Subject: laser cutter for sheet and tube

We place cutting machines in metal workshops, charge by the hour and pay for every repair ourselves. Most of our hosts cut both sheet and tube, but have room for one machine. Please design a fibre laser cutter that does both jobs. We would take 150 a year.

It must cut 3000 x 1500 mm sheet, with up to 800 kg lying on the table, and round tube from 20 to 220 mm across, 6 m long and up to 170 kg. A tube may leave at most 400 mm of waste at its end. A 3 kW laser is enough. Over the sheet the head should travel at 100 m/min or more and accelerate at 1 g.

The machine and its controls must stand in a bay of 9 x 5 m, which is open to an aisle at one short end. It may weigh 5 t, because of our lorry crane.

Each bay has a 400 V three-phase supply good for 19 kW, air at 0.6 MPa, chilled water, and one small extractor with a DN 180 pipe nipple to EN 1506. We put up the fence; its gate must be able to act on the machine's stop circuit. Floors are uneven, and the air carries metal dust.

One fitter with hand tools does our repairs. Whatever is changed often, and any motor, must come off without lifting gear, so 20 kg at most.

We can pay 60,000 euros a machine, without chiller and extractor. We know that you are a sheet-metal and welding shop, that your portal mill takes 2440 mm in one setting, and that your saw takes 6 m.

The designer's answer:

**What the bay allows**

The sheet needs a table about 4.5 m long, and 6 m tube needs a bed of over 7 m. In line they come to 4.5 + 7.3 = 11.8 m, too long for the bay. So the tube bed lies beside the table, on its left, and the cabinet stands at the front right.

Two separate cutting units would let both stations work at once. Each 3 kW source draws about 10 kW, so two take 20 kW before a motor turns, and the price would carry a second source, head and gantry. One gantry therefore serves both stations, and its beam overhangs the tube bed. While a tube is being cut, the table waits.

The sheet stays still. Moving 800 kg at 1 g takes 7.8 kN; the gantry with its carriage, estimated at 320 kg, takes 3.1 kN.

**A table that sheds slag**

The frame is welded from S235 tube with 8 mm walls and weighs about 1.4 t. Cast members of the same outline with 20 mm walls would weigh about 2.1 times as much and bring the machine to some 5.6 t.

Fifty-six loose 3 mm slats stand in five carriers. An inner carrier takes about a quarter of the sheet's weight, or 650 N/m. Over a bay of 1.02 m that gives 85 N m, and 51 MPa in the 4 x 50 mm left under its slots. A slat weighs 2.5 kg and lifts out, where a welded grid would need a crane.

One small extractor cannot draw on the whole table. Bulkheads part it into three zones of 1020 mm, each with its own damper, so the air goes where the head is. Loose steel caps shield the duct and cross tubes. The spent beam reaches the sloping hopper sheets too. These are welded in, so one fitter could not change what burns through; a loose 3 mm steel liner therefore hangs over each, hooked behind a bar. It weighs 0.75 x 0.85 x 3 x 7.85 = 15 kg and comes out between two carriers, once the slats and caps above it are lifted off. Scrap falls into six pans on castors. The aisle beside the cabinet is 680 mm wide at the floor, so each zone has two hooked pans of about 660 mm that come out one after the other.

**A beam that reaches past its rail**

The beam is a 3020 mm aluminium extrusion, 180 x 160 mm, with 14 mm walls under the guide rails and lips to bolt it down. One die gives all of this, and the shop only saws, grinds and drills. The same section in steel would weigh 2.9 times as much.

At the left end of travel the head is 675 mm outside the seat. The walls give about 30 x 10^6 mm^4, so 60 kg of carriage lowers the beam there by 589 x 675² x 2575 / (3 x 69,000 x 30 x 10^6) = 0.11 mm. The head's height sensor follows that.

**Force for 1 g**

Six geared servos share one motor plate, reducer flange and pinion of 200 mm a turn. A slotted plate and a jack screw set the mesh on the rack drives.

- Y: each side gives 8.34 N m x 5 / 0.0318 m x 0.95 = 1245 N, and 3480 N at peak. With the carriage over the tube, the left drive moves about 235 kg, which takes 2.3 kN at 1 g. The burst lasts 0.2 s. One 25 mm rail with two blocks guides each side.
- X: 60 kg needs 589 N at 1 g; the drive gives 475 N rated and 1650 N at peak, so it too does this in short bursts. Four blocks on two rails carry the saddle.
- Z: the slide with head and mast weighs about 15 kg. A 10 mm lead screw gives 1.27 x 2π / 0.01 x 0.9 = about 715 N. Of the servo axes only this one would fall, so its motor has a brake.
- Tube feed: a 10:1 reducer gives 2490 N, or 6.6 m/s² for a 205 kg carriage and a 170 kg tube, leaving out the motor's own inertia.
- Chucks: each has 225 N m rated and 630 N m at peak. Even with all the front chuck's mass at its rim, reaching 100 rpm in 0.3 s takes 117 kg x 0.3325² x 10.5 / 0.3 = about 450 N m.

**The last 400 mm of a tube**

A rear chuck pushes the tube through a front chuck beside the head. If it stopped behind the front chuck, the waste would be 765 - 315 = 450 mm. Its 230 mm nose therefore enters the front chuck's 240 mm bore by 105 mm, which leaves 345 mm. Four rear fingers grip large tube from inside and small tube from outside; rollers guide it at the front. Both chucks are bought, as 150 sets do not pay for developing our own.

Two waisted acetal wheels carry the tube between the chucks. A newly loaded tube puts up to 0.98 kN on the rear wheel, and wheel and arms add 0.1 kN. A 100 mm air cylinder at 0.6 MPa gives 4.7 kN, and through its crank 4.7 x 98 / 297 = 1.55 kN at the wheel. A locked screw sets the height for each diameter. The arms drop as the carriage comes.

**Straight seats from a 2440 mm mill**

Rails up to 7.1 m long need straight seats. Flat bars of 2100 to 2400 mm are welded on in rows and milled once the bed is welded and stress relieved, one setting at a time. Rails and racks are pushed against 3 mm lands. The tube bed's members are two 3650 mm lengths, as the saw takes 6 m.

Most covers, trays and cabinet panels are laser-cut DC01, painted or powder coated, with self-clinching nuts because 2 mm sheet holds too little thread. At 150 a year this needs no press tools. Saddle, Z base and slide are milled 6061, since they locate the guides and move.

**Keeping dust and sparks out**

Bellows cover the table's and beam's rails. The tube bed's rails lie bare, with wipers on their guide blocks. The cabinet is closed with gaskets and cooled through an air-to-water exchanger, so it takes in no shop air. Four drag chains carry cables and hoses; the fibre passes through three of them, in an outer lane with a radius of 173 mm or more, against 150 mm allowed at rest; the radius allowed in motion is to be confirmed with the fibre's maker. Oil lines reach every 25 mm guide block and rack pinion. Leads to the tube bed cross the floor under steel covers and then under the table.

**Building and mending it**

1. Weld, mill and level the table; do the same with the tube bed, align it and bolt it on through slotted ties.
2. Hang in the hopper liners and fit the table's rails and racks, then the tube supports, the feed carriage and both chucks; shim the front chuck onto the rear one's axis.
3. Set the seats with their drives on the table, then the beam; square the beam, then dowel it.
4. Add saddle, Z axis and head.
5. Fit covers, bellows, chains and slats, then connect the cabinet.

For service, the hood's right side comes off alone, bellows hold by hook-and-loop tape, and a complete 1.3 kW drive weighs 13 kg.

The cabinet's 1.06 m side door cannot swing right open in the 0.49 m that the bay leaves, so it is lifted off its hinges. In 2 mm sheet it would weigh about 21 kg, just over what one fitter should lift. It is made of 1.5 mm sheet, which saves 1.06 x 1.16 x 0.5 x 7.85 = 4.8 kg and leaves about 16 kg. Its earth stud is welded on, as an M6 clinch stud needs 1.6 mm. Whether so thin a door presses evenly on its gasket has to be tested.

**Check against the brief**

- Sheet 3000 x 1500: met; the nozzle covers 3070 mm lengthwise and reaches 35 mm past the sheet's right edge.
- 800 kg on the table: met, 51 MPa in the carriers, where even DC01 bears 140 MPa before it yields.
- Tube 20 to 220 mm, 6 m, 170 kg: sizes and support met: the front rollers close to 20 mm and open to 226 mm, 6.08 m lies free between the chucks, and the supports lift 1.55 kN against 1.08 kN. Whether the rear fingers, at 2 kN each, hold 170 kg at 6.6 m/s² (1.1 kN) has to be worked out; how far a 20 mm tube sags between the supports is to be tested.
- Waste: met, 345 mm.
- Laser: met, 3 kW.
- Speed: met by X, 120 m/min at its motor's rated 3000 rpm. Not shown for Y: 100 m/min needs 2500 rpm, and its motors are rated at about 1490 rpm. Their top speed must be confirmed with the maker, or the motors changed.
- 1 g: within the drives' peak force for the moved masses, but above the rated force of Y and X. The rotors' share and the Y motors' torque at speed have to be worked out; then to be tested, with the motors' heating.
- Bay: met by the machine as modelled, 7.86 x 4.51 m with chains at their outermost, but not by the run-out table, which reaches into the aisle.
- Mass: estimated at 4.1 t with a 100 kg tube, and possibly up to 4.7 t; to be weighed. Larger buffers come on top, and so does the run-out table, which must be a separate lift for the crane.
- Supply: rated at 19 kW, with no reserve; the draw under full acceleration is to be tested.
- Extractor: its DN 180 nipple fits the socket; the suction in a zone is to be tested. Air: met, the supports' force is reckoned at 0.6 MPa. Chilled water: it must take up to about 8 kW from source and cabinet; the buyer has to state its flow and temperature. Cutting gas is not in the brief's list and must be supplied too.
- Gate: to be wired on site into the two stop buttons' circuit, at the safety relay, and tested there.
- Uneven floor: M20 levelling feet under both beds give up to 40 mm of lift; how uneven the floors are has to be asked. The cabinet stands on castors.
- Dust: the cabinet and the table's and beam's rails are covered, the tube bed's rails are not; to be tested.
- 20 kg: met for motors and for what is changed often; the heaviest is the middle slat carrier, about 18 kg.
- Price and number: not costed; the sum against 60,000 euros and the shop hours for 150 a year are needed before release. One source and head, shared drives, tube frames and bent sheet serve it.

Weak spots, and what must change:

- Cut tubes longer than about 0.3 m project into the aisle without support. A run-out table must carry them, with the fence drawn round it; its length has to be settled with the buyer, as it takes room in the aisle.
- At full speed the gantry carries about 640 J, and its two end buffers take 660 J. With the carriage over the tube, the left one could see about 470 J against its 330 J. The X carriage brings 120 J, all that its buffer takes. The motors' spinning rotors add to these figures. Braking must come first; this needs a test. The Y and X buffers must also be enlarged to take these energies with the rotors' share, which has to be worked out; longer ones may cost travel.

The model that follows does not yet have the run-out table and the larger buffers. It cannot be released without them.

design.py (build123d, millimetres) builds the pieces and their assembly, and ends with product, the parts list, where each made piece names the folder of its shop programs. Its other words: bodies: what moves as one, the first standing still; joins: how the copies of a body hold; joints: a tree, each at 0 in the pose drawn; loops: pins that close a linkage; couples: gears, screws, belts and cables; cables: drawn only; order: each copy with the way it comes from, and how far; show: about six seconds of the product at work; beside: lies by the product; slings: cloth or cord fast to two bodies; carries: the load of its use; yearly: how many are made in a year; spec: the ratings, loads, sizes and flows of such a product; drives: what moves each axis; tools: tool points with their payload; tolerances: datums, sizes and fits that matter, by piece. Part 1 of 7:

FILE: design.py
"""Sheet and tube fibre laser cutter: a 3000 x 1500 table, a 6 m tube station and a control cabinet."""

import contextlib
import functools
import math

from build123d import *


UP, DOWN, RIGHT, LEFT, REAR, FRONT = (0, 0, 1), (0, 0, -1), (1, 0, 0), (-1, 0, 0), (0, 1, 0), (0, -1, 0)


def both(half, mid=0):
    return (mid - half, mid + half)


def row(count, pitch, mid=0):
    return [mid + pitch * (k - (count - 1) / 2) for k in range(count)]


def grid(xs, ys, zs):
    xs, ys, zs = (v if isinstance(v, (list, tuple)) else [v] for v in (xs, ys, zs))
    return [(x, y, z) for x in xs for y in ys for z in zs]


# ---------------------------------------------------------------- standard sizes
PITCH = {3: 0.5, 4: 0.7, 5: 0.8, 6: 1, 8: 1.25, 10: 1.5, 12: 1.75, 16: 2, 20: 2.5}
CLEAR = {4: 4.5, 5: 5.5, 6: 6.6, 8: 9, 10: 11, 12: 13.5, 20: 22}
SINK = {4: (7.5, 5.3), 6: (11, 6.5), 8: (15, 8.5), 10: (18, 10.5)}  # counterbores for ISO 4762 heads: diameter, depth
HEX = {4: (7, 3.2), 6: (10, 5.2), 10: (16, 8.4), 12: (18, 10.8), 16: (24, 14.8), 20: (30, 18)}  # ISO 4032: across flats, height
WASHER = {8: (8.4, 16, 1.6), 12: (13, 24, 2.5), 20: (21, 37, 3)}  # ISO 7089: bore, outside, thickness
CLINCH = {4: (5.4, 7.9, 2), 6: (8.7, 11, 4)}  # self-clinching nuts: shank, body, height
STUD_L = 12  # self-clinching studs
DOWEL = 8
LEAD_IN = 0.5
EDGE_BREAK = 0.3  # on the cut edges of covers, trays and plates that are too large to tumble
SKIN = 2  # covers
TRAY = 3  # trays, hoppers and slats
PLATE = 15  # carriage plates
EDGE_GUARD = 1.5  # rubber round the openings that cables pass
DRAIN, DRAIN_PITCH = (20, 9), 1000  # slots through a corner of the long trays: length, reach

# HG25 and HG15 profile guides. Rails over 4 m and all racks are sold in lengths that butt; each is drawn as one
RAIL_W, RAIL_H, RAIL_SINK = 23, 22, 9
RAIL_PITCH = 180  # every third hole of the 60 mm pitch
BLOCK_W, BLOCK_L, BLOCK_H, BLOCK_HOLES, BLOCK_TAP = 48, 84, 40, 35, 8
SHOULDER = 3  # rails and racks of both beds are pushed against lands this high
Z_RAIL, Z_RAIL_PITCH = 15, 60
Z_BLOCK_W, Z_BLOCK_L, Z_BLOCK_H, Z_BLOCK_HOLES, Z_BLOCK_TAP = 34, 61, 28, 26, 5

# Helical rack and pinion, module 2: 30 teeth travel 200 mm a turn. Racks and gears are drawn to their pitch lines
RACK, RACK_LINE, RACK_HOLE, RACK_PITCH = 24, 22, 8, 125
PINION_TURN = 200
PINION_R = PINION_TURN / math.pi / 2
GEAR_RATIO = 6  # the chucks' ring gears have 180 teeth
GEAR_R = GEAR_RATIO * PINION_R
MESH_GAP = 0.05
RACK_TO_PINION = RACK_LINE + PINION_R + MESH_GAP
GEAR_TO_PINION = GEAR_R + PINION_R + MESH_GAP

# Geared servo on its slotted plate. z runs from the face that carries the plate toward the motor
MOTOR_PLATE = (94, 170, 12)
MOTOR_PLATE_SCREWS = grid(both(30), both(75), 0)
PILOT, PILOT_L, PINION_HOLE = 80, 28, 86  # the reducer carries its output bearing in its pilot, next to the pinion
SHAFT, SHAFT_SHOULDER, KEY, KEY_OUT = 32, 40, 10, 3  # DIN 6885 key 10 x 8
REDUCER_SCREWS = grid(both(50 * math.cos(math.radians(45))), both(50 * math.cos(math.radians(45))), 0)
REDUCER_L, SERVO_L, X_FRAME = 110, 153, 80
PINION_Z = 1 - BLOCK_H - PLATE
PINION_HUB, PINION_L, PINION_PRESS, END_WASHER = 50, 36, 0.03, (40, 6)
SHAFT_END = PINION_Z + END_WASHER[1] + 1
JACK = (20, 50, 14)
JACK_X, JACK_Z = 62, 6
JACK_SCREWS = grid(JACK_X, both(16), 0)
SENSOR, SENSOR_L, SENSOR_GAP = 12, 60, 8  # M12 x 1 inductive switch

# Past each end of travel a dog keeps the limit switch open, and then a striker runs end-on into a cellular buffer on a steel block
DOG, DOG_LEAD, DOG_SCREWS = (16, 145, 6), 5, grid(0, (105, 135), 0)
STOP_BLOCK, X_STOP_BLOCK, STOP_SCREWS = (64, 50, 36), (64, 50, 27), grid(both(18), 0, 0)
BUFFER_L, X_BUFFER_L, BUFFER_GAP = 100, 50, 10  # they give 70 % of their length, and take 330 J and 120 J
OILER, OILER_SCREWS, OIL_HOLE = (60, 20, 24), grid(both(25), 0, 0), 18  # metering oil distributors, and the holes for their lines

# ---------------------------------------------------------------- sheet bed
BED_HALF, BED_L, BED_MID = 1050, 4500, 2300
COVER_LOW, COVER_TOP = 150, 850
FRONT_COVER, FRONT_R, REAR_COVER, REAR_R, REAR_TOP = 160, 50, 60, 20, 830
REAR_NOTCH = (125, 50)
FRAME_X, FRAME_L, FRAME_TOP = BED_HALF - 2 * SKIN, 4350, 720
TOP_TUBE, LOW_TUBE, POST_TUBE, UPPER_TUBE = (200, 150, 8), (160, 160, 8), (120, 120, 8), (160, 80, 8)  # width, height, wall
TOP_TUBE_X, TOP_TUBE_Z = FRAME_X - TOP_TUBE[0] / 2, FRAME_TOP - TOP_TUBE[1] / 2
LOW_TUBE_X, LOW_TUBE_Z = FRAME_X - LOW_TUBE[0] / 2, COVER_LOW + LOW_TUBE[1] / 2
INNER_X, LOW_INNER_X = FRAME_X - TOP_TUBE[0], FRAME_X - LOW_TUBE[0]
LOW_TOP = COVER_LOW + LOW_TUBE[1]
POST_L = FRAME_TOP - TOP_TUBE[1] - LOW_TOP
BAY = 1020
STATIONS, BAYS = row(5, BAY), row(4, BAY)
ZONES = BAYS[:3]  # under the slats, each with its damper, hoppers and drawer; the last bay holds the services
LEG_PLATE, FOOT_PLATE, LEG_PLATE_T, LEG_LOW = 170, 130, 20, 60
FOOT_D, FOOT_M, FOOT_H = 120, 20, 100
# Pads are milled on the welded beds. Each is a row of butted bars, as the portal mill takes 2440 at a time
PAD_L, PAD_T, Y_RAIL_PAD, Y_RACK_PAD = 2100, 20, (989, 1029), (858, 978)  # their sides in x
PAD_TOP = FRAME_TOP + PAD_T
Y_RAIL_X, Y_RAIL_L, Y_RACK_X, Y_RACK_L = 1005, 3840, 880, 3500
Y_RAIL_HOLES, Y_RACK_HOLES = row(22, RAIL_PITCH), row(28, RACK_PITCH)
Y_SENSOR_X, Y_SENSOR_Z, Y_STOP_X = 871, PAD_TOP + SHOULDER + SENSOR_GAP, 942
PANEL_TOP = 770
PANEL_SCREW_Y, COVER_SCREW_Y, PANEL_SCREW_Z = BAYS, both(2158), (LOW_TUBE_Z, 615)
STRIP_X, STRIP_LOW, STRIP_TOP, STRIP_SCREW_Z = 815, 680, 818, 695
STRIP_WASHER = (6.4, 17, 3)  # DIN 7349 M6, behind the guard strip to keep it off the seat covers' screws: bore, outside, thickness
STRIP_BACK = INNER_X - STRIP_WASHER[2]
TABLE_L = BED_L - FRONT_COVER - REAR_COVER
CARRIER_X, CARRIER_T, CARRIER_TOP, CARRIER_FOOT = row(5, 380), 4, 795, 40
SLAT_Y = row(56, 60, 1860)
SLAT_L, SLAT_LOW, SLAT_TOP, SLAT_TOOTH, SLAT_TOOTH_H, SLAT_NOTCH = 1620, 755, 830, 36, 22, 15
DECK, DECK_Y, DECK_TOP = (811, 858, 30), 3997, 815
DECK_X, DECK_LEDGE, DECK_LEDGE_Y = DECK[0] / 2 + 0.5, (40, 700, 30), 3960  # the ledges bear the plates' inner edges
DUCT, DUCT_LOW, DUCT_SKIRT = (240, 180), 455, 25
DUCT_Y = (BED_MID + STATIONS[0] + SKIN / 2, BED_MID + STATIONS[4] + UPPER_TUBE[0] / 2)
DUCT_Z = DUCT_LOW + DUCT[1] / 2
PORT, DUCT_SOCKET = 188, (180, 2.5)  # the socket takes the extractor's DN 180 pipe nipple, EN 1506: bore, wall
DAMPER, DAMPER_SCREWS = (140, 300, 50), grid(both(86), both(120), 0)  # it hangs in the duct's shadow
DAMPER_PIPES, DAMPER_PIPES_D = (95, 430), 32  # so do its air pipes
TUBE_RIDGE, DUCT_RIDGE, RIDGE_SKIRT = 20, 30, 25  # slopes of the loose caps that take the spent beam and shed the slag
TUBE_CAP_L, BAY_CLEAR = CARRIER_X[1] - CARRIER_X[0] - CARRIER_FOOT - 8, BAY - UPPER_TUBE[0] - 2
HOPPER_PATH = [(-INNER_X, 676), (-INNER_X, 655), (-295, COVER_LOW + 2)]
LINER, LINER_AT, LINER_BAR = (725, BAY_CLEAR - 8, 15), 15, (8, 800, 8)  # length, width and height; its upper edge, down the slope; the bar it hooks behind
DRAWER, DRAWER_LOW, DRAWER_HOOK = (640, 884, 78), 65, (20, 16)  # two hooked pans a zone, each shorter than the aisle is wide
DRAWER_X, DRAWER_PLAY, DRAWER_GUIDE = both(DRAWER[0] / 2 + 4, 326), 4, (1200, 60, 80)
DRAWER_CASTORS, CASTOR_PAD = grid(both(260), both(370), 0), (50, 12)
SERVICE_Y, SERVICE_Z = BED_MID + STATIONS[4] - UPPER_TUBE[0] / 2, FRAME_TOP - UPPER_TUBE[1] / 2
GAS_X, OIL_X, SERVICE_SCREWS = 560, -560, both(70)

# ---------------------------------------------------------------- gantry
Y_RANGE = (-20, 3050)
BEAM_X, BEAM_Y, BEAM_LOW = -360, 635, 975
BEAM = (3020, 180, 160)
BEAM_Z, BEAM_TOP, BEAM_FRONT = BEAM_LOW + BEAM[2] / 2, BEAM_LOW + BEAM[2], BEAM_Y - BEAM[1] / 2
BEAM_WALL, BEAM_SEAT_WALL, BEAM_RIB, BEAM_CORE, BEAM_LIP = 8, 14, 6, 30, (28, 12)
BEAM_END_SCREWS = grid(0, both(81), both(71))
SEAT_X, SEAT_W = 950, 196
SEAT_LOW = PAD_TOP + BLOCK_H
SEAT_TOP = SEAT_LOW + PLATE
SEAT_Y, CAP_Y, RIB_Y = (-148, 363), (-148, 130), (-140, 122)  # from the middle of the beam
RIB_T, RIB_X, RIB_H, WEB_Y = 8, 82, BEAM_LOW - PLATE - SEAT_TOP, 20
RIB_TOE, RIB_NOTCH = (SEAT_Y[1] - 8, 30), (20, 18, 8)  # the outer rib's rear end: y and height; its notch: width, height, radius
Y_BLOCK_Y, Y_DRIVE_Y, Y_SENSOR_Y = (-60, 315), 225, 150
Y_DRIVE_X = Y_RACK_X + RACK_TO_PINION
Y_STRIKER_Y = both(SEAT_Y[1] - Y_SENSOR_Y - STOP_BLOCK[1] / 2, Y_SENSOR_Y)
Y_TRAVEL = (Y_RANGE[1] - Y_RANGE[0]) / 2
Y_DOG_Y, Y_STOP_Y = Y_TRAVEL + DOG_LEAD, Y_TRAVEL + Y_STRIKER_Y[1] - Y_SENSOR_Y + STOP_BLOCK[1] + BUFFER_GAP + BUFFER_L  # from the middle of the bed
SEAT_OILER, SEAT_OIL_HOLE = (66, 165), (60, 105)
BEAM_SCREWS, BEAM_DOWELS = grid(both(55), both(106), 0), [(0, 106, 0)]  # one dowel a seat, in the rear lip
SEAT_SIDE_SCREWS, SEAT_CAP_SCREW, SEAT_END_SCREWS = (-110, 215, 315), 0, both(60)
SEAT_COVER_LOW, SEAT_COVER_TOP = SEAT_LOW - 2, 1115
END_COVER, END_COVER_Z = (98, 324, 265), 1072
X_RAIL_X, X_RAIL_L, X_RACK_L = -360, 2800, 2730
X_RAIL_HOLES, X_RACK_HOLES = row(16, RAIL_PITCH), row(22, RACK_PITCH)
X_TOP_RAIL_Y, X_FRONT_RAIL_Z, X_RACK_Y, X_SENSOR_Y = 590, 1030, 660, 645
X_STOP_Z = 1089
X_TRAY_X, X_TRAY_Y, X_TRAY_Z, X_TRAY = (-1900, 1090), 875, 1125, (140, 65)
X_LID_X, X_LID_LIP = (-360, 1050), 22
X_LID_SCREWS = grid(row(3, 640, sum(X_LID_X) / 2), X_TRAY_Y + X_TRAY[0] / 2, X_TRAY_Z + X_TRAY[1] - 10)
X_LID_AT = (X_LID_X[0], X_TRAY_Y - 0.5, X_TRAY_Z + X_TRAY[1] + 1)
X_BRACKET_X, X_BRACKET_W, X_BRACKET_T, X_BRACKET_SCREWS = (-1650, -720, 0, 720), 80, 5, grid(both(26), 0, -40)
P_CLIP, P_CLIP_REACH = (16, 2, 15), 22  # DIN 3016 clips under the brackets hold the leads to the left seat: bore, wall, width; from screw to bore
P_CLIP_X, P_CLIP_SCREW = X_BRACKET_X[1:], (0, 165, -X_BRACKET_T)

# ---------------------------------------------------------------- carriage, Z axis and head
TUBE_X, TUBE_Z = -1515, 635
X_RANGE, Z_RANGE, FOCUS_RANGE = (-110, 2300), (-145, 155), (-12, 12)
X_DOGS = [TUBE_X + end + way * DOG_LEAD for end, way in zip(X_RANGE, (-1, 1))]
X_STOPS = [TUBE_X + end + way * (STOP_BLOCK[1] + BUFFER_GAP + X_BUFFER_L) for end, way in zip(X_RANGE, (-1, 1))]
SADDLE_HALF, X_BLOCK_X = 88, both(43)
SADDLE_Y, SADDLE_Z = BEAM_FRONT - BLOCK_H - PLATE, BEAM_TOP + BLOCK_H  # its front face, and the underside of its top plate
SADDLE_LOW, SADDLE_REAR = 1000, 792
SADDLE_SCREWS = (-75, 0, 75)
X_DRIVE_Y = X_RACK_Y + RACK_TO_PINION
SADDLE_OILER_Y, SADDLE_OIL_HOLES = 525, [(0, 552), (40, X_SENSOR_Y)]
Z_BASE_T, Z_BASE_Z = 25, (985, 1560)
Z_BASE_Y = SADDLE_Y - Z_BASE_T
Z_BASE_SCREWS, Z_BASE_DOWELS = grid(both(25), 0, (1085, 1150)), grid(both(76), 0, 1118)
Z_RAIL_X, Z_RAIL_L, Z_RAIL_Z = both(55), 540, 1270
Z_RAIL_HOLES = row(9, Z_RAIL_PITCH)
Z_BLOCK_Z = (1190, 1340)
RISER = (36, 31, 210)
SLIDE_HALF, SLIDE_Z = 76, (875, 1450)
SLIDE_Y = Z_BASE_Y - Z_BLOCK_H - RISER[1] - PLATE
SCREW_D, SCREW_LEAD, SCREW_RISE, SCREW_Z = 16, 10, 25, (1025, 1470)  # SFU1610 in BK12 and BF12 blocks
SCREW_Y = Z_BASE_Y - SCREW_RISE
BK_L, BF_L, BK_SHOULDER = 25, 20, 32.5
BK_SCREWS, BF_SCREWS = grid(both(23), 0, both(6.5, BK_L / 2)), grid(both(23), 0, BF_L / 2)
NUT_Z, NUT_D, NUT_BRACKET = 1272, 28, (58, 55, 40)
NUT_SCREWS = grid(both(19 * math.cos(math.radians(45))), both(19 * math.cos(math.radians(45))), 0)
NUT_BRACKET_SCREWS = grid(both(21), 0, (-30, -10))
COUPLING_Z, COUPLING, COUPLING_HUB = 1518, (30, 38), 12
COUPLING_SCREWS = grid(10.5, -4, both((COUPLING[1] - COUPLING_HUB) / 2, COUPLING[1] / 2))
Z_PLATE_T, Z_PLATE_SCREWS = 12, grid(both(45), SCREW_RISE + Z_BASE_T / 2, 0)
Z_SERVO_SCREWS = grid(both(35 * math.cos(math.radians(45))), both(35 * math.cos(math.radians(45))), 0)  # 60 frame
Z_SENSOR, Z_SENSOR_OUT = (18, NUT_Z + Z_RANGE[1] + 1), 3  # it sees the nut bracket just past the top of the stroke
Z_LOW_SWITCH, Z_LOW_SWITCH_AT, Z_LOW_SWITCH_SCREWS = (12, 18, 40), (80, 0, 990), grid(0, 0, (7, 19))  # it sees the lower guide block
Z_BUFFERS = [(24, 0, 1064), (-24, 0, 1457)]  # they stop the ball nut before the blocks leave their rails
SLIDE_EARTH = (-20, 0, 1300)
HEAD_OFFSET, NOZZLE_Z, FOCUS_Z = 75.5, 785, 160
OPTIC_Z = (50, 225, 265)  # lower window, collimator, upper window
HEAD_Y = SLIDE_Y - HEAD_OFFSET
HEAD_SCREWS = grid(both(50), 0, (111, 187))
MAST, MAST_Z, MAST_CAP_T = (120, 80, 2), (1385, 1850), 4
MAST_Y, MAST_SCREWS = SLIDE_Y - MAST[1] / 2, grid(both(40), 0, (15, 50))
HOOD_FRONT, HOOD_STEP, HOOD_REAR = 235, 545, 1015
HOOD_TOP, HOOD_BACK_TOP, HOOD_CHIN, HOOD_BACK_LOW = 1752, 1528, 1215, 1238
HOOD_SIDE = [(HOOD_FRONT, HOOD_TOP), (HOOD_FRONT, HOOD_CHIN), (262, 1180), (275, 1068), (365, 1068), (425, 980), (503, 980), (503, 1172),
             (797, 1172), (797, HOOD_BACK_LOW), (HOOD_REAR, HOOD_BACK_LOW), (HOOD_REAR, HOOD_BACK_TOP), (HOOD_STEP, HOOD_BACK_TOP), (HOOD_STEP, HOOD_TOP)]
HOOD_BASE_SCREWS, HOOD_SADDLE_SCREW = (1260, 1500), 783
HOOD_TAB, HOOD_TAB_T = 24, 6
HOOD_TABS = grid(0, HOOD_FRONT + SKIN + HOOD_TAB / 2, (1250, 1715)) + grid(0, HOOD_REAR - SKIN - HOOD_TAB / 2, 1385)

# ---------------------------------------------------------------- bellows and drag chains
CLOTH, END_FRAME, END_FRAME_W = 0.5, 1.5, 18
Y_BELLOWS, Y_PLEATS = (198, 43, 43, 26), 86  # width, the heights of its two skirts, and the cloth from crest to valley
Y_BELLOWS_X, Y_BELLOWS_TOP = 949, 815
X_BELLOWS, X_PLEATS, X_BELLOWS_Y, X_BELLOWS_TOP = (288, 60, 222, 33), (42, 60), 626, 1200
CHAIN_WALL, CHAIN_TAB, CHAIN_EAR, CHAIN_SEAM, CHAIN_BEND_LINKS = 1.5, 40, 9, 3, 9
# width, height, bend radius, fixed run, moving run
Y_CHAIN, Y_CHAIN_AT = (100, 45, 222.5, 1730, 85), (1210, 670, 760)
X_CHAIN, X_CHAIN_AT = (90, 40, 176, 1300, 115), (-1720, X_TRAY_Y, 1323)
Z_CHAIN, Z_CHAIN_AT = (80, 40, 160, 427, 101), (TUBE_X, MAST_Y + 160, 1955)
FEED_CHAIN, FEED_CHAIN_AT = (65, 50, 142.5, 3250, 230), (TUBE_X - 372, 7690, 317.5)
Y_TRAY_Y, Y_TRAY_X, Y_TRAY_Z = (400, 3900), (FRAME_X + SKIN, 1272), (513, 580, 640)
Y_BRACKET_Y, Y_BRACKET_T = (830, 970), 4
SOCKETS = grid(row(4, 50, 1160), 0, 605) + grid((1085, 1135), 0, 548)
HOSE_HOLE, HOSE_HOLE_D, EARTH_AT = (1215, 548), 50, (1160, 450)

# ---------------------------------------------------------------- tube bed, in x from the tube axis
SIDE_TUBE, SIDE_X, SIDE_TOP, TUBE_BED_Y = (100, 220, 8), 260, 360, (550, 7850)
SIDE_LOW, SIDE_Z = SIDE_TOP - SIDE_TUBE[1], SIDE_TOP - SIDE_TUBE[1] / 2
SIDE_IN, SIDE_OUT = both(SIDE_TUBE[0] / 2, SIDE_X)
SIDE_L = (TUBE_BED_Y[1] - TUBE_BED_Y[0]) / 2  # two lengths, butt welded: the saw takes 6 m
SIDE_Y = both(SIDE_L / 2, sum(TUBE_BED_Y) / 2)
END_PLATE_T = 6
SIDE_WINDOW, SIDE_WINDOW_AT = (100, 70, 8), (5680, 200)  # in the outer wall of the right member
SIDE_WINDOW_MID = (SIDE_TUBE[0] / 2, SIDE_WINDOW_AT[0] - SIDE_Y[1], SIDE_WINDOW_AT[1] - SIDE_Z)
FOOT_TUBE, FOOT_BEAM_HALF, FOOT_MITRE, FOOT_X = (100, 80, 8), 346, 40, 320
FOOT_Y = (605, 1690, 3750, 5810, 7790)
TIE, TIE_T, TIE_Y, TIE_X = (230, 140), (10, 15), (900, 2600, 4000), -1125  # on the table and on the tube bed
TIE_SCREWS, TIE_SLOT, TIE_EARTH = grid(0, both(40), 0), 10, (55, 0)
FEED_PAD, FEED_MID = (218, 298), 4290
FEED_PAD_ENDS = (-3550, -1150, 1150, 3550)
FEED_PAD_TOP = SIDE_TOP + PAD_T
FEED_RAIL_X, FEED_RAIL_L, FEED_RACK_X, FEED_RACK_L = 272, 7080, 242, 7000
FEED_RAIL_HOLES, FEED_RACK_HOLES = row(40, RAIL_PITCH), row(56, RACK_PITCH)
FEED_RANGE = (-6240, 0)  # at its front end the rear chuck's nose stands in the front chuck
FEED_DOG_Y, FEED_SENSOR_X, FEED_STOP_X = DOG_LEAD - FEED_RANGE[0] / 2, -232, -168
STOP_SHELF = (88, 70, 20)
FEED_TRAY_Y, FEED_TRAY_X, FEED_TRAY_Z = (3950, 7850), -420, (147, 215)
FEED_SLOT, FEED_WINDOW = (FEED_CHAIN_AT[0], 4250), (72, 100, 10)
CROSS_TUBE, TROUGH_Z, TROUGH_HALF, TROUGH_LIP = (80, 80, 6), 340, 208, 35
SUPPORT_Y, SUPPORT_PITCH = (2060, 5200), 3140
ANCHOR_Y, BEARER_Y = [y - 810 for y in (*SUPPORT_Y, SUPPORT_Y[1] + SUPPORT_PITCH)], [y + 270 for y in SUPPORT_Y]
TROUGH_SCREWS = both(150)
FRONT_TROUGH, LONG_TROUGH = (-130, 270), (-40, 2270)  # along y, from the cross tube that each starts on
SHOE_Y, SHOE_BRACKET_Z, SHOE_BRACKET_T, SHOE_BRACKET_W, SHOE_BRACKET_R = (1530, 2760), 285, 6, 80, 8  # the feed chain's upper run glides on two shoes
SHOE_BRACKET_PATH = [(0, 58), (0, 0), (-135, 0), (-135, 100), (-75, 100)]
SHOE_BRACKET_SCREWS, SHOE_SCREWS = grid(0, both(25), 40), grid(-108, both(10), SHOE_BRACKET_PATH[-1][1])
SHOE, SHOE_X, SHOE_RAMP = (180, 60, 30), -115, (12, 12)
OFFCUT, OFFCUT_Y = (600, 415, 235), 315

# Tube supports
STOCK, STOCK_WALL, STOCK_Y = 200, 3, (-75, 6900)
WHEEL_R, WHEEL_WAIST, WHEEL_GROOVE, WHEEL_HALF, WHEEL_RECESS = 140, 60, 112, 120, (125, 5)
WHEEL_AXLE, WHEEL_BORE, WHEEL_GAP, AXLE_THREAD = 20, 20.5, 0.3, 20
AXLE, ARM_T, ARM_L, PIVOT_Z, PIVOT_HALF = 30, 10, 350, 290, 194
WHEEL_Z = TUBE_Z - STOCK / 2 - WHEEL_WAIST - 0.2
ARM_ANGLE = math.degrees(math.asin((WHEEL_Z - PIVOT_Z) / ARM_L))
PIVOT_Y = -ARM_L * math.cos(math.radians(ARM_ANGLE))  # from the wheel
ARM_X = WHEEL_HALF + 2
CRANK_L, CRANK_ANGLE, CRANK_EYE, LUG_T, PIN = 105, ARM_ANGLE - 114, 25, 15, 16
ROD_PIN = (PIVOT_Y + CRANK_L * math.cos(math.radians(CRANK_ANGLE)), PIVOT_Z + CRANK_L * math.sin(math.radians(CRANK_ANGLE)))
LUG_L, FORK_GAP = 40, 16  # DIN 71752 fork for the 16 mm pin
PIN_L, PIN_HEAD, PIN_M, PIN_THREAD = 40, (24, 11), 12, 18  # ISO 7379 shoulder screw: crank and lug turn on its greased shoulder
TAIL_PIN = (ANCHOR_Y[0] - SUPPORT_Y[0] + CROSS_TUBE[0] / 2 + LUG_L, 285)
RAM_L = math.dist(ROD_PIN, TAIL_PIN)
RAM_ANGLE = math.degrees(math.atan2(ROD_PIN[1] - TAIL_PIN[1], ROD_PIN[0] - TAIL_PIN[0]))
RAM_RANGE, RAM_BORE, RAM_BODY, RAM_THROAT = (-62, 32), 100, 115, 55  # ISO 15552; 4.7 kN at 0.6 MPa
# The ram holds the crank's eye against a screw, which is set and locked for the tube's diameter: 3.5 mm in for 220, 35 mm out for 20
SET_BAR, SET_BAR_Y, SET_Z, SET_M, SET_L, SET_RANGE = (40, 50), -185, 191, 20, 120, (-3.5, 35)
PILLOW_X, PILLOW_RISE, PILLOW_BOLTS, PILLOW_FOOT, SHELF = 172, 42.9, both(60.5), 17, (65, 180, 12)  # UCP206
PILLOW_SLOT = (21, 17)  # the cast slots of a UCP206: length, width
HEAVY_WASHER = (13, 30, 6)  # DIN 7349 M12, which bridges such a slot: bore, outside, thickness
INSERT_Z, INSERT_D, INSERT_SET = (-15.9, 22.2), 40, 17

# Chucks. z runs to the rear from the face that carries the drive, x from the tube axis toward the pinion.
FRONT_CHUCK_Y, REAR_CHUCK_Y = 765, 7550
FRONT_DRUM, FRONT_OPENING, FRONT_BORE, FRONT_HOUSING = 665, 245, 240, 480
FRONT_DRUM_Z, FRONT_HOUSING_Z = (-330, -225), (-220, -65)
FRONT_JAW_Z = (-298, -260)
STAND, STAND_Y, SHIM = (600, 140, 18), 625, 2
FRONT_FOOT = TUBE_Z - SIDE_TOP - STAND[2] - SHIM
FRONT_CHUCK_SCREWS, FRONT_CHUCK_DOWELS = grid(both(265), both(50), 0), grid(both(265), 0, 0)
REAR_NOSE, REAR_DRUM, REAR_HOUSING = 230, 300, 330
REAR_NOSE_Z, REAR_DRUM_Z, REAR_HOUSING_Z = STOCK_Y[1] - REAR_CHUCK_Y, (-300, -185), (-180, -65)
REAR_CHUCK_SCREWS, REAR_CHUCK_DOWELS = grid(both(185), (-160, -110), 0), grid(both(185), -135, 0)
DOWEL_SLOT = (DOWEL + 0.04, 2)  # the second dowel of the rear chuck only clocks it: the slot's width, and its length between centres
CHUCK_FOOT_T, INDEX_AT = 25, (162, 55)
FRONT_JAW_RANGE, REAR_JAW_RANGE = (-90, 13), (-72, 13)  # the rollers open to 226, and the fingers spread to a bore of 220
CARRIAGE, CARRIAGE_Y = (646, 600), 7530
CARRIAGE_LOW = FEED_PAD_TOP + BLOCK_H
CARRIAGE_TOP = CARRIAGE_LOW + PLATE
FEED_BLOCK_Y, FEED_DRIVE_Y, FEED_SENSOR_Y = (-230, 175), 160, FEED_MID - CARRIAGE_Y - FEED_RANGE[0] / 2
FEED_STRIKER_Y = (-225, 125)
FEED_STOPS = [CARRIAGE_Y + end + y + way * (STOP_BLOCK[1] + BUFFER_GAP + BUFFER_L) for end, y, way in zip(FEED_RANGE, FEED_STRIKER_Y, (-1, 1))]
CARRIAGE_NOTCH = (75, -160)  # it passes the front chuck's servo: half width, and its floor in y
FEED_DRIVE_X = FEED_RACK_X - RACK_TO_PINION
FEED_OILER_Y, FEED_OIL_HOLES = 30, [*[(x, y) for x in both(FEED_RAIL_X) for y in (FEED_BLOCK_Y[0] + 60, FEED_BLOCK_Y[1] - 60)], (188, 60)]
CARRIAGE_EAR = (-410, -130, -50)  # its tip in x, and its sides in y
REAR_HOOD_TOP, REAR_HOOD_R, REAR_HOOD_ARCH, REAR_HOOD_SCREWS = 890, 20, 125, both(180)
REAR_DOOR, REAR_DOOR_Z = (530, 360), 680
REAR_DOOR_SCREWS = grid(both(253), 0, both(168))
STOP_AT, JAW_BUTTON_AT, STOP_M = (-280, 190), (-280, 245), 22

# ---------------------------------------------------------------- cabinet, from the middle of its floor
CABINET_AT, CABINET, CABINET_LOW, CABINET_SEAM, CABINET_R = (2095, 1290), (730, 1140, 1450), 90, 1360, 50
CABINET_X, CABINET_Y, CABINET_FLOOR = CABINET[0] / 2 - SKIN, CABINET[1] / 2, CABINET_LOW + TRAY
CABINET_FLANGE = 25
SEAM_GAP, SEAM_STRIP, FOAM, GASKET = 3, 30, 3, 2  # strips close the seam under the roof; the doors squeeze their foam gaskets by a third
CABINET_CASTORS = grid(both(250), both(510), 0)
SIDE_DOOR, SIDE_DOOR_Z, DOOR_SKIN = (1060, 1160), 730, 1.5  # thin, as one fitter lifts it off
SIDE_LOCK, SIDE_OPENING, SIDE_DOOR_EARTH = (-470, 20), (1012, 1096), (440, 300)
HINGE_AT, HINGE_Z, HINGE_D, HINGE_L = (7, SIDE_DOOR[0] / 2 + 6), both(430), 12, 80
DOOR_RIB, DOOR_RIB_Z = (30, 980, 22), both(470)
LEAF, LEAF_Z, LEAF_OPENING = (320, 600), 1040, (272, 552)
LEAF_X = both(LEAF[0] / 2 + 2)
LEAF_SCREWS = grid((-100, 100), 0, both(288))
LOOM_HOLE, LOOM_Z, ENTRY_SCREWS = (190, 56), 140, grid(both(108), 0, both(22))
MAIN_SWITCH_AT, EARTH_LUG_T = (522, 650), 1.5
BAY_DOOR, BAY_DOOR_X, BAY_DOOR_Z, BAY_LIP = (505, 420, 80), 40, 395, 22
BAY_DOOR_SCREWS = grid(both(BAY_DOOR[0] / 2 + 13), 0, both(170))
FRONT_DOOR, FRONT_DOOR_OPENING = (690, 480), (642, 432)  # it carries the bay and the lock
FRONT_DOOR_SCREWS = grid(both(333), 0, row(3, 200))
WINDOW, WINDOW_AT, WINDOW_T = (345, 190), (-20, -80), 5
WINDOW_SCREWS = grid(both(WINDOW[0] / 2 + 10, WINDOW_AT[0]), 0, both(70, WINDOW_AT[1]))
BAY_LOCK = (-275, 273)
SHELF_X, SHELF_Z, KEY_SHELF = 40, 640, (520, 140, 35)
KEY_SHELF_SCREWS = grid(row(3, 220), 0, -16)
KEYBOARD, KEYBOARD_SCREWS = (460, 125, 24), grid(both(180), -72, 0)
SCREEN, SCREEN_X, SCREEN_Z, SCREEN_TILT, SCREEN_ARM = (335, 555, 32), -208, 1058, 10, 55
SCREEN_BAR, SCREEN_BAR_Z, SCREEN_ARM_T = (700, 8, 60), -160, 5
VESA, SCREEN_ARM_SCREWS = grid(both(50), both(50), 0), grid(both(45), 0, both(15, SCREEN_BAR_Z))
CONSOLE, CONSOLE_AT = (195, 170), (200, 1225)
CONSOLE_SCREWS = grid(both(88), 0, both(76))
CABINET_STOP, STACK_AT = (325, 1275), (305, -410)
SCREEN_LEAD, KEYBOARD_LEAD, CABINET_EARTH = (SCREEN_X, SCREEN_Z + 120), (255, SHELF_Z + 55), (-160, 440)
COOLER, COOLER_AT, COOLER_SCREWS = (200, 120, 550), (230, 403), grid(both(80), both(70), 0)
SOURCE, SOURCE_Y, SOURCE_SCREWS = (440, 800, 175), -80, grid(both(232), both(300), 0)
PANEL, PANEL_Z, PANEL_RAIL_H = (1000, 900), 850, 25
PANEL_X = PANEL_RAIL_H - CABINET_X
PANEL_SCREWS = grid(0, (-480, 0, 480), both(430))
DRIVER, DRIVER_Y, DRIVER_Z, DRIVER_SCREWS = (180, 100, 180), row(7, 130), 0, grid(0, 0, both(98))
PC, PC_AT, CONTROLLER, CONTROLLER_AT = (90, 300, 160), (-250, -300), (45, 320, 130), (220, -300)
PCB, PCB_AT, PCB_SCREWS, STANDOFF = (100, 70, 1.6), (-20, -300), grid(both(45), both(30), 0), (4.2, 12)
PCB_TERMINALS = {"supply": (-27.5, 27), "inputs": (22.5, 27), "fan": (-22.5, -27), "lamps": (22.5, -27)}
DIN_L, DIN_Z, DIN_SCREWS = 900, 290, grid(0, both(438), 0)
DUCT_ROWS, WIRE_DUCT, WIRE_DUCT_SCREWS = (170, -170), (60, 900, 40), grid(0, both(400), 0)

# Covers over the cables on the floor: one runs back from the cabinet, and one across to the table
COVER_H, LONG_COVER, CROSS_COVER = 56, (220, 2200), (3880, 4205, 1400)  # height; width and front end; front, back and left end


# ---------------------------------------------------------------- features that many pieces share
def aim(point, way=UP):
    return Plane(point, z_dir=way).location


def shifted(points, x=0, y=0, z=0):
    return [(px + x, py + y, pz + z) for px, py, pz in points]


def seen_at(place, points):
    return [tuple((place * Pos(p)).position) for p in points]


def at_x(x):
    return Plane.YZ.offset(x)


def at_y(y):
    return Plane.XZ.offset(-y)


def at_z(z):
    return Plane.XY.offset(z)


def block(xs, ys, zs, mode=Mode.ADD):
    with Locations(tuple(sum(v) / 2 for v in (xs, ys, zs))):
        Box(*(abs(b - a) for a, b in (xs, ys, zs)), mode=mode)


def pegs(points, way, d, length, mode=Mode.ADD):
    with Locations(*[aim(p, way) for p in points]):
        Cylinder(d / 2, length, align=(Align.CENTER, Align.CENTER, Align.MIN), mode=mode)


def barrel(d, zs, mode=Mode.ADD):
    pegs([(0, 0, zs[0])], UP, d, zs[1] - zs[0], mode)


def holes(points, face, d, depth):
    """Holes into a face that looks the given way."""
    pegs(points, -Vector(face), d, depth, Mode.SUBTRACT)


def lead_ins(points, face, d):
    with Locations(*[aim(p, face) for p in points]):
        Cone(d / 2 - LEAD_IN, d / 2 + LEAD_IN, 2 * LEAD_IN, align=(Align.CENTER, Align.CENTER, Align.MAX), mode=Mode.SUBTRACT)


def blind_taps(points, face, m, depth):
    """Threads of that depth; the core hole runs three pitches further and ends in the drill's point."""
    core, drilled = m - PITCH[m], depth + 3 * PITCH[m]
    holes(points, face, m, depth)
    holes(points, face, core, drilled)
    with Locations(*[aim(p, face) * Pos(0, 0, -drilled) for p in points]):
        Cone(0, core / 2, core / 2 / math.tan(math.radians(59)), align=(Align.CENTER, Align.CENTER, Align.MAX), mode=Mode.SUBTRACT)


def sunk_holes(points, face, m, depth):
    holes(points, face, CLEAR[m], depth)
    holes(points, face, *SINK[m])


def outline(plane, corners):
    """A sketch through the corners (u, v), rounded where a radius follows."""
    with BuildSketch(plane) as sketch:
        Polygon(*[c[:2] for c in corners], align=None)
        for u, v, radius in (c for c in corners if len(c) > 2):
            fillet(sketch.vertices().sort_by_distance((u, v, 0))[0], radius)
    return sketch.sketch


def oblong(plane, us, vs, radius=0):
    return outline(plane, [(u, v, radius) if radius else (u, v) for u, v in ((us[0], vs[0]), (us[1], vs[0]), (us[1], vs[1]), (us[0], vs[1]))])


def folded(plane, path, t, radii=None):
    """The section of sheet that lies to the left of the path; each corner is a bend, of one thickness inside unless radii are given."""
    ways = [(Vector(b) - Vector(a)).normalized() for a, b in zip(path, path[1:])]
    lefts = [Vector(-w.Y, w.X) for w in ways]
    near, far = [], []
    for k, point in enumerate(path):
        before, after = lefts[max(k - 1, 0)], lefts[min(k, len(lefts) - 1)]
        other = Vector(point) + (before + after) * (t / (1 + before.dot(after)))
        if 0 < k < len(path) - 1:
            r, turns_left = radii[k - 1] if radii else t, before.cross(after).Z > 0
            near.append((*point, r + t * turns_left))
            far.append((other.X, other.Y, r + t * (not turns_left)))
        else:
            near.append(point)
            far.append((other.X, other.Y))
    return outline(plane, near + far[::-1])


def channel(half, height, low=0):
    return [(-half, low + height), (-half, low), (half, low), (half, low + height)]


def drains(points, along=REAR):
    """Slots right through a bend, where oil and dust run out."""
    with Locations(*[aim(p, along) for p in points]):
        Box(2 * DRAIN[1], 2 * DRAIN[1], DRAIN[0], mode=Mode.SUBTRACT)


def break_edges(part, t):
    """Both sides of a sheet's outline and openings; holes that a screw, nut or fitting covers stay square."""
    beside = {}
    for face in part.faces():
        for edge in face.edges():
            beside.setdefault(edge, []).append(face.normal_at(edge @ 0.5))
    square = [edge for edge, normals in beside.items() if abs(normals[0].dot(normals[-1])) < 0.1]
    chamfer([edge for edge in square if abs(edge.length - t) > 0.01 and not (edge.is_closed and edge.radius < 20)], EDGE_BREAK)


def pan(length, width, height, t):
    """A floor on z = 0 with four walls bent up and relieved at the corners."""
    relief = 2 * t + 0.5
    extrude(folded(at_y(0), channel(length / 2, height), t), width / 2 - relief, both=True)
    extrude(folded(at_x(0), channel(width / 2, height), t), length / 2 - relief, both=True)


def hollow_section(section, length):
    """Rectangular tube along y, about its middle."""
    w, h, wall = section
    extrude(oblong(at_y(0), both(w / 2), both(h / 2), 1.5 * wall), length / 2, both=True)
    extrude(oblong(at_y(0), both(w / 2 - wall), both(h / 2 - wall), 0.5 * wall), length / 2, both=True, mode=Mode.SUBTRACT)


def turned(profile):
    revolve(outline(Plane.XZ, profile), Axis.Z)


def hexagon(across, zs, mode=Mode.ADD):
    with BuildSketch(at_z(zs[0])) as sketch:
        RegularPolygon(across / 2, 6, major_radius=False)
    extrude(sketch.sketch, zs[1] - zs[0], mode=mode)


def chamfered(plane, us, vs, c):
    (u0, u1), (v0, v1) = us, vs
    return outline(plane, [(u0 + c, v0), (u1 - c, v0), (u1, v0 + c), (u1, v1 - c), (u1 - c, v1), (u0 + c, v1), (u0, v1 - c), (u0, v0 + c)])


def eye_bar(plane, length, root_r, eye_r):
    """A link along u with a round end at 0 and at its length."""
    lean = math.asin((root_r - eye_r) / length)
    root, eye = [(u + r * math.sin(lean), r * math.cos(lean)) for u, r in ((0, root_r), (length, eye_r))]
    with BuildSketch(plane) as sketch:
        with BuildLine():
            Line(root, eye)
            ThreePointArc(eye, (length + eye_r, 0), (eye[0], -eye[1]))
            Line((eye[0], -eye[1]), (root[0], -root[1]))
            ThreePointArc((root[0], -root[1]), (-root_r, 0), root)
        make_face()
    return sketch.sketch


def block_screws(x, y, z=0):
    return grid(both(BLOCK_HOLES / 2, x), both(BLOCK_HOLES / 2, y), z)


def drive_seat(place, jack=True):
    """The opening and threads for a geared servo, in a plate whose upper face is at the place."""
    holes(seen_at(place, [(0, 0, 0)]), UP, PINION_HOLE, PLATE)
    holes(seen_at(place, MOTOR_PLATE_SCREWS), UP, 8, PLATE)
    if jack:
        holes(seen_at(place, JACK_SCREWS), UP, 6, PLATE)


# The M12 x 1 threads of the home and limit switches: mouth, face, depth
SWITCH_SEATS = {"Seat foot": ((Y_SENSOR_X - SEAT_X, Y_SENSOR_Y, PLATE / 2), UP, PLATE), "Saddle top": ((0, X_SENSOR_Y - SADDLE_Y, PLATE), UP, PLATE),
                "Z base": ((Z_SENSOR[0], 0, Z_SENSOR[1] - Z_BASE_Z[0]), FRONT, Z_BASE_T), "Carriage plate": ((FEED_SENSOR_X, FEED_SENSOR_Y, PLATE), UP, PLATE),
                "Left seat foot": ((SEAT_X - Y_SENSOR_X, Y_SENSOR_Y, PLATE / 2), UP, PLATE)}


def switch_seat(piece):
    point, face, depth = SWITCH_SEATS[piece]
    holes([point], face, SENSOR, depth)


def outward(x, ys, z):
    """Two places at the ends of an axis, whose y looks away from its middle."""
    return [Pos(x, ys[0], z) * Rot(0, 0, 180), Pos(x, ys[1], z)]


def seen_at_all(places, points):
    return [p for place in places for p in seen_at(place, points)]


def opening(plane, size, grow=0):
    w, h, radius = size
    return oblong(plane, both(w / 2 + grow), both(h / 2 + grow), radius + grow)


def chain_place(at, runs, across):
    return Plane(at, x_dir=runs, z_dir=across).location


def chain_screws(chain, fixed, ears=False):
    """Where an end of a drag chain is screwed down, in the chain's own coordinates."""
    w, h, r, fixed_run, moving_run = chain
    run, middle = (fixed_run, -r) if fixed else (moving_run, r)
    return grid(run, middle, both(w / 2 + CHAIN_EAR)) if ears else grid(run + CHAIN_TAB / 2, middle - h / 2, both(w / 2 - 7))


Y_CHAIN_PLACE, X_CHAIN_PLACE = chain_place(Y_CHAIN_AT, REAR, RIGHT), chain_place(X_CHAIN_AT, RIGHT, FRONT)
Z_CHAIN_PLACE, FEED_CHAIN_PLACE = chain_place(Z_CHAIN_AT, DOWN, LEFT), chain_place(FEED_CHAIN_AT, FRONT, LEFT)
Y_CHAIN_FIXED, Y_CHAIN_MOVING = (seen_at(Y_CHAIN_PLACE, chain_screws(Y_CHAIN, end)) for end in (True, False))
X_CHAIN_FIXED, X_CHAIN_MOVING = (seen_at(X_CHAIN_PLACE, chain_screws(X_CHAIN, end, ears=not end)) for end in (True, False))
Z_CHAIN_FIXED, Z_CHAIN_MOVING = (seen_at(Z_CHAIN_PLACE, chain_screws(Z_CHAIN, end, ears=True)) for end in (True, False))
FEED_CHAIN_FIXED, FEED_CHAIN_MOVING = (seen_at(FEED_CHAIN_PLACE, chain_screws(FEED_CHAIN, end)) for end in (True, False))


def box_screws(size, y, z):
    return grid(0, both(size[1] / 2 + 8, y), z)


def on_hood(points):
    return shifted(points, -TUBE_X, -HOOD_FRONT, -HOOD_TOP)


def on_wall(points, x, z):
    return shifted(points, x, 0, z - CABINET_FLOOR)


PANEL_UNIT_SCREWS = ([p for y in DRIVER_Y for p in shifted(DRIVER_SCREWS, 0, y, DRIVER_Z)] + box_screws(PC, *PC_AT) + box_screws(CONTROLLER, *CONTROLLER_AT)
                     + [p for z in DUCT_ROWS for p in shifted(WIRE_DUCT_SCREWS, z=z)])

# Sheet is too thin to tap, so it takes self-clinching nuts and studs: kind, thread, places on the face they are pressed in from, and that face
CLINCHED = {
    "Fume duct": [("nut", 4, [p for y in ZONES for p in shifted(DAMPER_SCREWS, 0, BED_MID + y - DUCT_Y[0], SKIN)], UP)],
    "Y chain tray": [("nut", 4, shifted(Y_CHAIN_FIXED, -Y_TRAY_X[0], -Y_TRAY_Y[0], -Y_TRAY_Z[0] - SKIN), DOWN)],
    "Socket plate": [("stud", 6, [(EARTH_AT[0] - Y_TRAY_X[0], 0, EARTH_AT[1] - Y_TRAY_Z[0])], FRONT)],
    "X chain tray": [("nut", 4, shifted(X_CHAIN_FIXED, -X_TRAY_X[0], -X_TRAY_Y, -X_TRAY_Z - SKIN), DOWN),
                     ("nut", 4, shifted(X_LID_SCREWS, -X_TRAY_X[0], -X_TRAY_Y - SKIN, -X_TRAY_Z), FRONT)],
    "Hood left side": [("nut", 4, shifted(on_hood(X_CHAIN_MOVING), SADDLE_HALF + 1.5 * SKIN), RIGHT)],
    "Hood back": [("nut", 4, shifted(on_hood(Z_CHAIN_FIXED), z=-SKIN), DOWN)],
    "Feed chain tray": [("nut", 4, shifted(FEED_CHAIN_FIXED, SIDE_OUT - TUBE_X, -FEED_TRAY_Y[0], -FEED_TRAY_Z[0] - TRAY), DOWN)],
    "Rear hood back": [("nut", 4, shifted(REAR_DOOR_SCREWS, 0, -SKIN / 2, REAR_DOOR_Z - CARRIAGE_TOP), FRONT)],
    "Cabinet floor": [("nut", 6, shifted(SOURCE_SCREWS, y=SOURCE_Y), DOWN), ("nut", 6, shifted(COOLER_SCREWS, *COOLER_AT), DOWN), ("stud", 6, [(*CABINET_EARTH, 0)], DOWN)],
    "Cabinet front": [("nut", 4, shifted(on_wall(FRONT_DOOR_SCREWS, 0, BAY_DOOR_Z) + on_wall(CONSOLE_SCREWS, *CONSOLE_AT)
                                         + on_wall(KEY_SHELF_SCREWS, SHELF_X, SHELF_Z + KEY_SHELF[2]), y=SKIN), REAR)],
    "Cabinet back": [("nut", 4, shifted(on_wall(ENTRY_SCREWS, 0, LOOM_Z) + [p for x in LEAF_X for p in on_wall(LEAF_SCREWS, x, LEAF_Z)], y=SKIN), REAR)],
    "Front door": [("nut", 4, shifted(BAY_DOOR_SCREWS, BAY_DOOR_X), REAR)],
    "Bay door": [("stud", 4, [(-x, z, 0) for x, y, z in WINDOW_SCREWS], DOWN)],
    "Panel rail": [("nut", 4, sorted({(PANEL_RAIL_H - SKIN, y, 0) for x, y, z in PANEL_SCREWS}), LEFT)],
    "Mounting panel": [("nut", 4, PANEL_UNIT_SCREWS + shifted(DIN_SCREWS, z=DIN_Z), LEFT)],
}


def clinch_holes(piece, t):
    for kind, m, points, face in CLINCHED[piece]:
        holes(points, face, CLINCH[m][0] if kind == "nut" else m, t)


# ---------------------------------------------------------------- sheet bed
def make_bed_top_tube():
    with BuildPart() as part:
        hollow_section(TOP_TUBE, FRAME_L)
        holes(grid(TOP_TUBE[0] / 2, [*PANEL_SCREW_Y, *COVER_SCREW_Y], PANEL_SCREW_Z[1] - TOP_TUBE_Z), RIGHT, 6, TOP_TUBE[2])
        holes(grid(-TOP_TUBE[0] / 2, BAYS, STRIP_SCREW_Z - TOP_TUBE_Z), LEFT, 6, TOP_TUBE[2])
    return part.part


def make_bed_lower_tube():
    with BuildPart() as part:
        hollow_section(LOW_TUBE, FRAME_L)
        holes(grid(LOW_TUBE[0] / 2, [*PANEL_SCREW_Y, *COVER_SCREW_Y], 0), RIGHT, 6, LOW_TUBE[2])
    return part.part


def vented_tube(section, length):
    with BuildPart() as part:
        hollow_section(section, length)
        holes([(section[0] / 2, 0, 0)], RIGHT, 7, section[2])  # vent, for stress relieving
    return part.part


def make_bed_post():
    return vented_tube(POST_TUBE, POST_L)


def make_bed_leg():
    return vented_tube(POST_TUBE, COVER_LOW - LEG_LOW)


def make_lower_cross_tube():
    with BuildPart() as part:
        hollow_section(LOW_TUBE, 2 * LOW_INNER_X)
        holes([(0, LOW_INNER_X / 2, -LOW_TUBE[1] / 2)], DOWN, 7, LOW_TUBE[2])  # vent
    return part.part


def make_upper_cross_tube():
    """Its threads on top take the slat carriers, and those in one side the gas panel and the oil pump."""
    with BuildPart() as part:
        hollow_section(UPPER_TUBE, 2 * INNER_X)
        holes(grid(0, [x + CARRIER_FOOT * 0.6 for x in CARRIER_X], UPPER_TUBE[1] / 2), UP, 8, UPPER_TUBE[2])
        holes(grid(UPPER_TUBE[0] / 2, [x + s for x in (GAS_X, OIL_X) for s in SERVICE_SCREWS], 0), RIGHT, 6, UPPER_TUBE[2])
    return part.part

def sole_plate(size):
    with BuildPart() as part:
        extrude(oblong(at_z(0), both(size / 2), both(size / 2), 8), LEG_PLATE_T)
        holes([(0, 0, LEG_PLATE_T)], UP, FOOT_M, LEG_PLATE_T)
    return part.part


def make_leg_plate():
    return sole_plate(LEG_PLATE)


def make_foot_plate():
    return sole_plate(FOOT_PLATE)


Y_DOG_PLACES, Y_STOP_PLACES = outward(Y_SENSOR_X, both(Y_DOG_Y), PAD_TOP + SHOULDER), outward(Y_STOP_X, both(Y_STOP_Y), PAD_TOP)
Y_RAIL_SEATS, Y_RACK_SEATS = [(Y_RAIL_PAD[0], Y_RAIL_X + RAIL_W / 2)], [(Y_RACK_PAD[1], Y_RACK_X)]  # each from an edge to its shoulder


def pad(xs, ys, seats, threads):
    """One bar of a row, in x from the middle of its bed. The seats of a bed are all milled when it has been welded and stress relieved."""
    with BuildPart() as part:
        block(xs, ys, (0, PAD_T + SHOULDER))
        for seat in seats:
            block(seat, ys, (PAD_T, PAD_T + SHOULDER), Mode.SUBTRACT)
        for m, points in threads.items():
            holes([(x, y, 0) for x, y, z in points if min(ys) < y < max(ys)], DOWN, m, PAD_T + SHOULDER)
    return part.part


def y_rail_pad(end):
    return pad(Y_RAIL_PAD, (0, end * PAD_L), Y_RAIL_SEATS, {6: grid(Y_RAIL_X, Y_RAIL_HOLES, 0)})


def y_rack_pad(end):
    threads = {6: grid(Y_RACK_X + RACK_HOLE, Y_RACK_HOLES, 0) + seen_at_all(Y_DOG_PLACES, DOG_SCREWS), 10: seen_at_all(Y_STOP_PLACES, STOP_SCREWS)}
    return pad(Y_RACK_PAD, (0, end * PAD_L), Y_RACK_SEATS, threads)


def make_y_rail_pad():
    return y_rail_pad(1)


def make_mirrored_y_rail_pad():
    return y_rail_pad(-1)


def make_y_rack_pad():
    return y_rack_pad(1)


def make_mirrored_y_rack_pad():
    return y_rack_pad(-1)


def stop_block(size):
    """Screwed down on z = 0; a buffer stands on its -y face. Under a moving plate it is the striker"""
    w, length, h = size
    with BuildPart() as part:
        block(both(w / 2), both(length / 2), (0, h))
        sunk_holes(shifted(STOP_SCREWS, z=h), UP, 10, h)
        holes([(0, length / 2, h / 2)], REAR, CLEAR[8], length)
    return part.part


def make_stop_block():
    return stop_block(STOP_BLOCK)


def make_x_stop_block():
    return stop_block(X_STOP_BLOCK)


def make_limit_dog():
    w, length, t = DOG
    with BuildPart() as part:
        extrude(oblong(at_z(0), both(w / 2), (0, length), 2), t)
        holes(DOG_SCREWS, DOWN, CLEAR[6], t)
    return part.part


def bulkhead(ducted):
    """Between a lower and an upper cross tube, it parts the table into suction zones"""
    top = FRAME_TOP - UPPER_TUBE[1]
    with BuildPart() as part:
        extrude(oblong(at_y(0), both(INNER_X - SKIN), (LOW_TOP, top)), SKIN / 2, both=True)
        if ducted:
            block(both(DUCT[0] / 2 + 0.5), both(SKIN), (DUCT_LOW, top), Mode.SUBTRACT)
            holes([(DAMPER_PIPES[0], -SKIN / 2, DAMPER_PIPES[1])], FRONT, DAMPER_PIPES_D, SKIN)
    return part.part


def make_front_bulkhead():
    return bulkhead(False)


def make_bulkhead():
    return bulkhead(True)


def make_fume_duct():
    """Its floor and one wall; the roof brings the other"""
    with BuildPart() as part:
        extrude(folded(at_y(0), channel(DUCT[0] / 2, DUCT[1] - DUCT_SKIRT)[:3], SKIN), DUCT_Y[1] - DUCT_Y[0], dir=REAR)
        for y in ZONES:
            extrude(oblong(at_z(0), both(DAMPER[0] / 2), both(DAMPER[1] / 2, BED_MID + y - DUCT_Y[0]), 5), SKIN, mode=Mode.SUBTRACT)
        clinch_holes("Fume duct", SKIN)
    return part.part


def make_duct_roof():
    """One of two lengths"""
    half = DUCT[0] / 2
    with BuildPart() as part:
        extrude(folded(at_y(0), [(half, SKIN - DUCT[1]), (half, 0), (-half, 0), (-half, -DUCT_SKIRT)], SKIN), (DUCT_Y[1] - DUCT_Y[0]) / 2, dir=REAR)
    return part.part


def make_duct_end():
    """Hangs the duct from the last cross tube, and stops the extractor's pipe"""
    with BuildPart() as part:
        extrude(oblong(at_y(0), both(DUCT[0] / 2 + 10), (-DUCT[1] / 2 - 15, FRAME_TOP - 20 - DUCT_Z), 8), TRAY, dir=REAR)
        holes([(0, 0, 0)], FRONT, DUCT[1] - 2 * SKIN, TRAY)
    return part.part


def make_duct_socket():
    (bore, wall), length = DUCT_SOCKET, BED_L - SKIN - DUCT_Y[1] - TRAY
    with BuildPart() as part:
        barrel(bore + 2 * wall, (0, length))
        barrel(bore, (0, length), Mode.SUBTRACT)
    return part.part


def ridge_cap(width, corner_r, slope, length):
    """Lies on the two upper corners of what it shields, whose top is z = 0; its skirts keep it there. It is changed when it has burnt"""
    half, tan = width / 2 + TRAY, math.tan(math.radians(slope))
    ridge = corner_r / math.cos(math.radians(slope)) - corner_r + (width / 2 - corner_r) * tan
    eaves = ridge - half * tan
    with BuildPart() as part:
        extrude(folded(at_y(0), [(-half, eaves - RIDGE_SKIRT), (-half, eaves), (0, ridge), (half, eaves), (half, eaves - RIDGE_SKIRT)], TRAY), length / 2, both=True)
    return part.part


def make_cross_tube_cap():
    return ridge_cap(UPPER_TUBE[0], 1.5 * UPPER_TUBE[2], TUBE_RIDGE, TUBE_CAP_L)


def make_duct_cap():
    return ridge_cap(DUCT[0], 2 * SKIN, DUCT_RIDGE, BAY_CLEAR - 6 * TRAY)


def make_hopper_sheet():
    """Its tongues reach between the cross tubes to the bulkheads; all its edges are welded shut"""
    (x0, z0), (x1, z1) = HOPPER_PATH[1:]
    tongue = [(x0 + (x1 - x0) * (z - z0) / (z1 - z0), z) for z in (FRAME_TOP - UPPER_TUBE[1] - 3, LOW_TOP + 1)]
    with BuildPart() as part:
        extrude(folded(at_y(0), HOPPER_PATH, SKIN), BAY_CLEAR / 2, both=True)
        extrude(folded(at_y(0), tongue, SKIN), (BAY - SKIN) / 2 - 1, both=True)
    return part.part


def make_liner_bar():
    w, length, h = LINER_BAR
    with BuildPart() as part:
        block((0, w), both(length / 2), (0, h))
    return part.part


def make_hopper_liner():
    """Hangs over a hopper sheet and takes the spent beam. It is changed when it has burnt"""
    length, width, height = LINER
    with BuildPart() as part:
        extrude(folded(at_y(0), channel(length / 2, -height, height)[::-1], TRAY), width / 2, both=True)
        break_edges(part, TRAY)
    return part.part


def make_hopper_wall():
    """Closes the right side of all three zones, from the top tube to the lower one"""
    with BuildPart() as part:
        extrude(folded(at_y(0), [(-SKIN, TOP_TUBE_Z - 35 - LOW_TOP), (-SKIN, 0), (LOW_INNER_X + 18 - INNER_X, 0)], SKIN), len(ZONES) * BAY / 2, both=True)
    return part.part


def shifted_path(path, u, v):
    return [(a + u, b + v) for a, b in path]


def make_scrap_drawer():
    """It is drawn by the grip in its +x wall. The hook on its other wall takes the next pan along, and lifts off it in the aisle."""
    (length, width, height), (reach, drop), relief = DRAWER, DRAWER_HOOK, 2 * SKIN + 0.5
    rear, top = -length / 2, height + 1
    with BuildPart() as part:
        extrude(folded(at_y(0), [(rear - reach + SKIN, top - drop), (rear - reach + SKIN, top), (rear, top), *channel(length / 2, height)[1:]], SKIN), width / 2 - relief, both=True)
        extrude(folded(at_x(0), channel(width / 2, top + SKIN), SKIN), length / 2 - relief, both=True)
        holes(DRAWER_CASTORS, DOWN, CLEAR[12], SKIN)
        extrude(oblong(at_x(length / 2), both(60), (36, 60), 11), SKIN, dir=LEFT, mode=Mode.SUBTRACT)  # grip
        break_edges(part, SKIN)
    return part.part
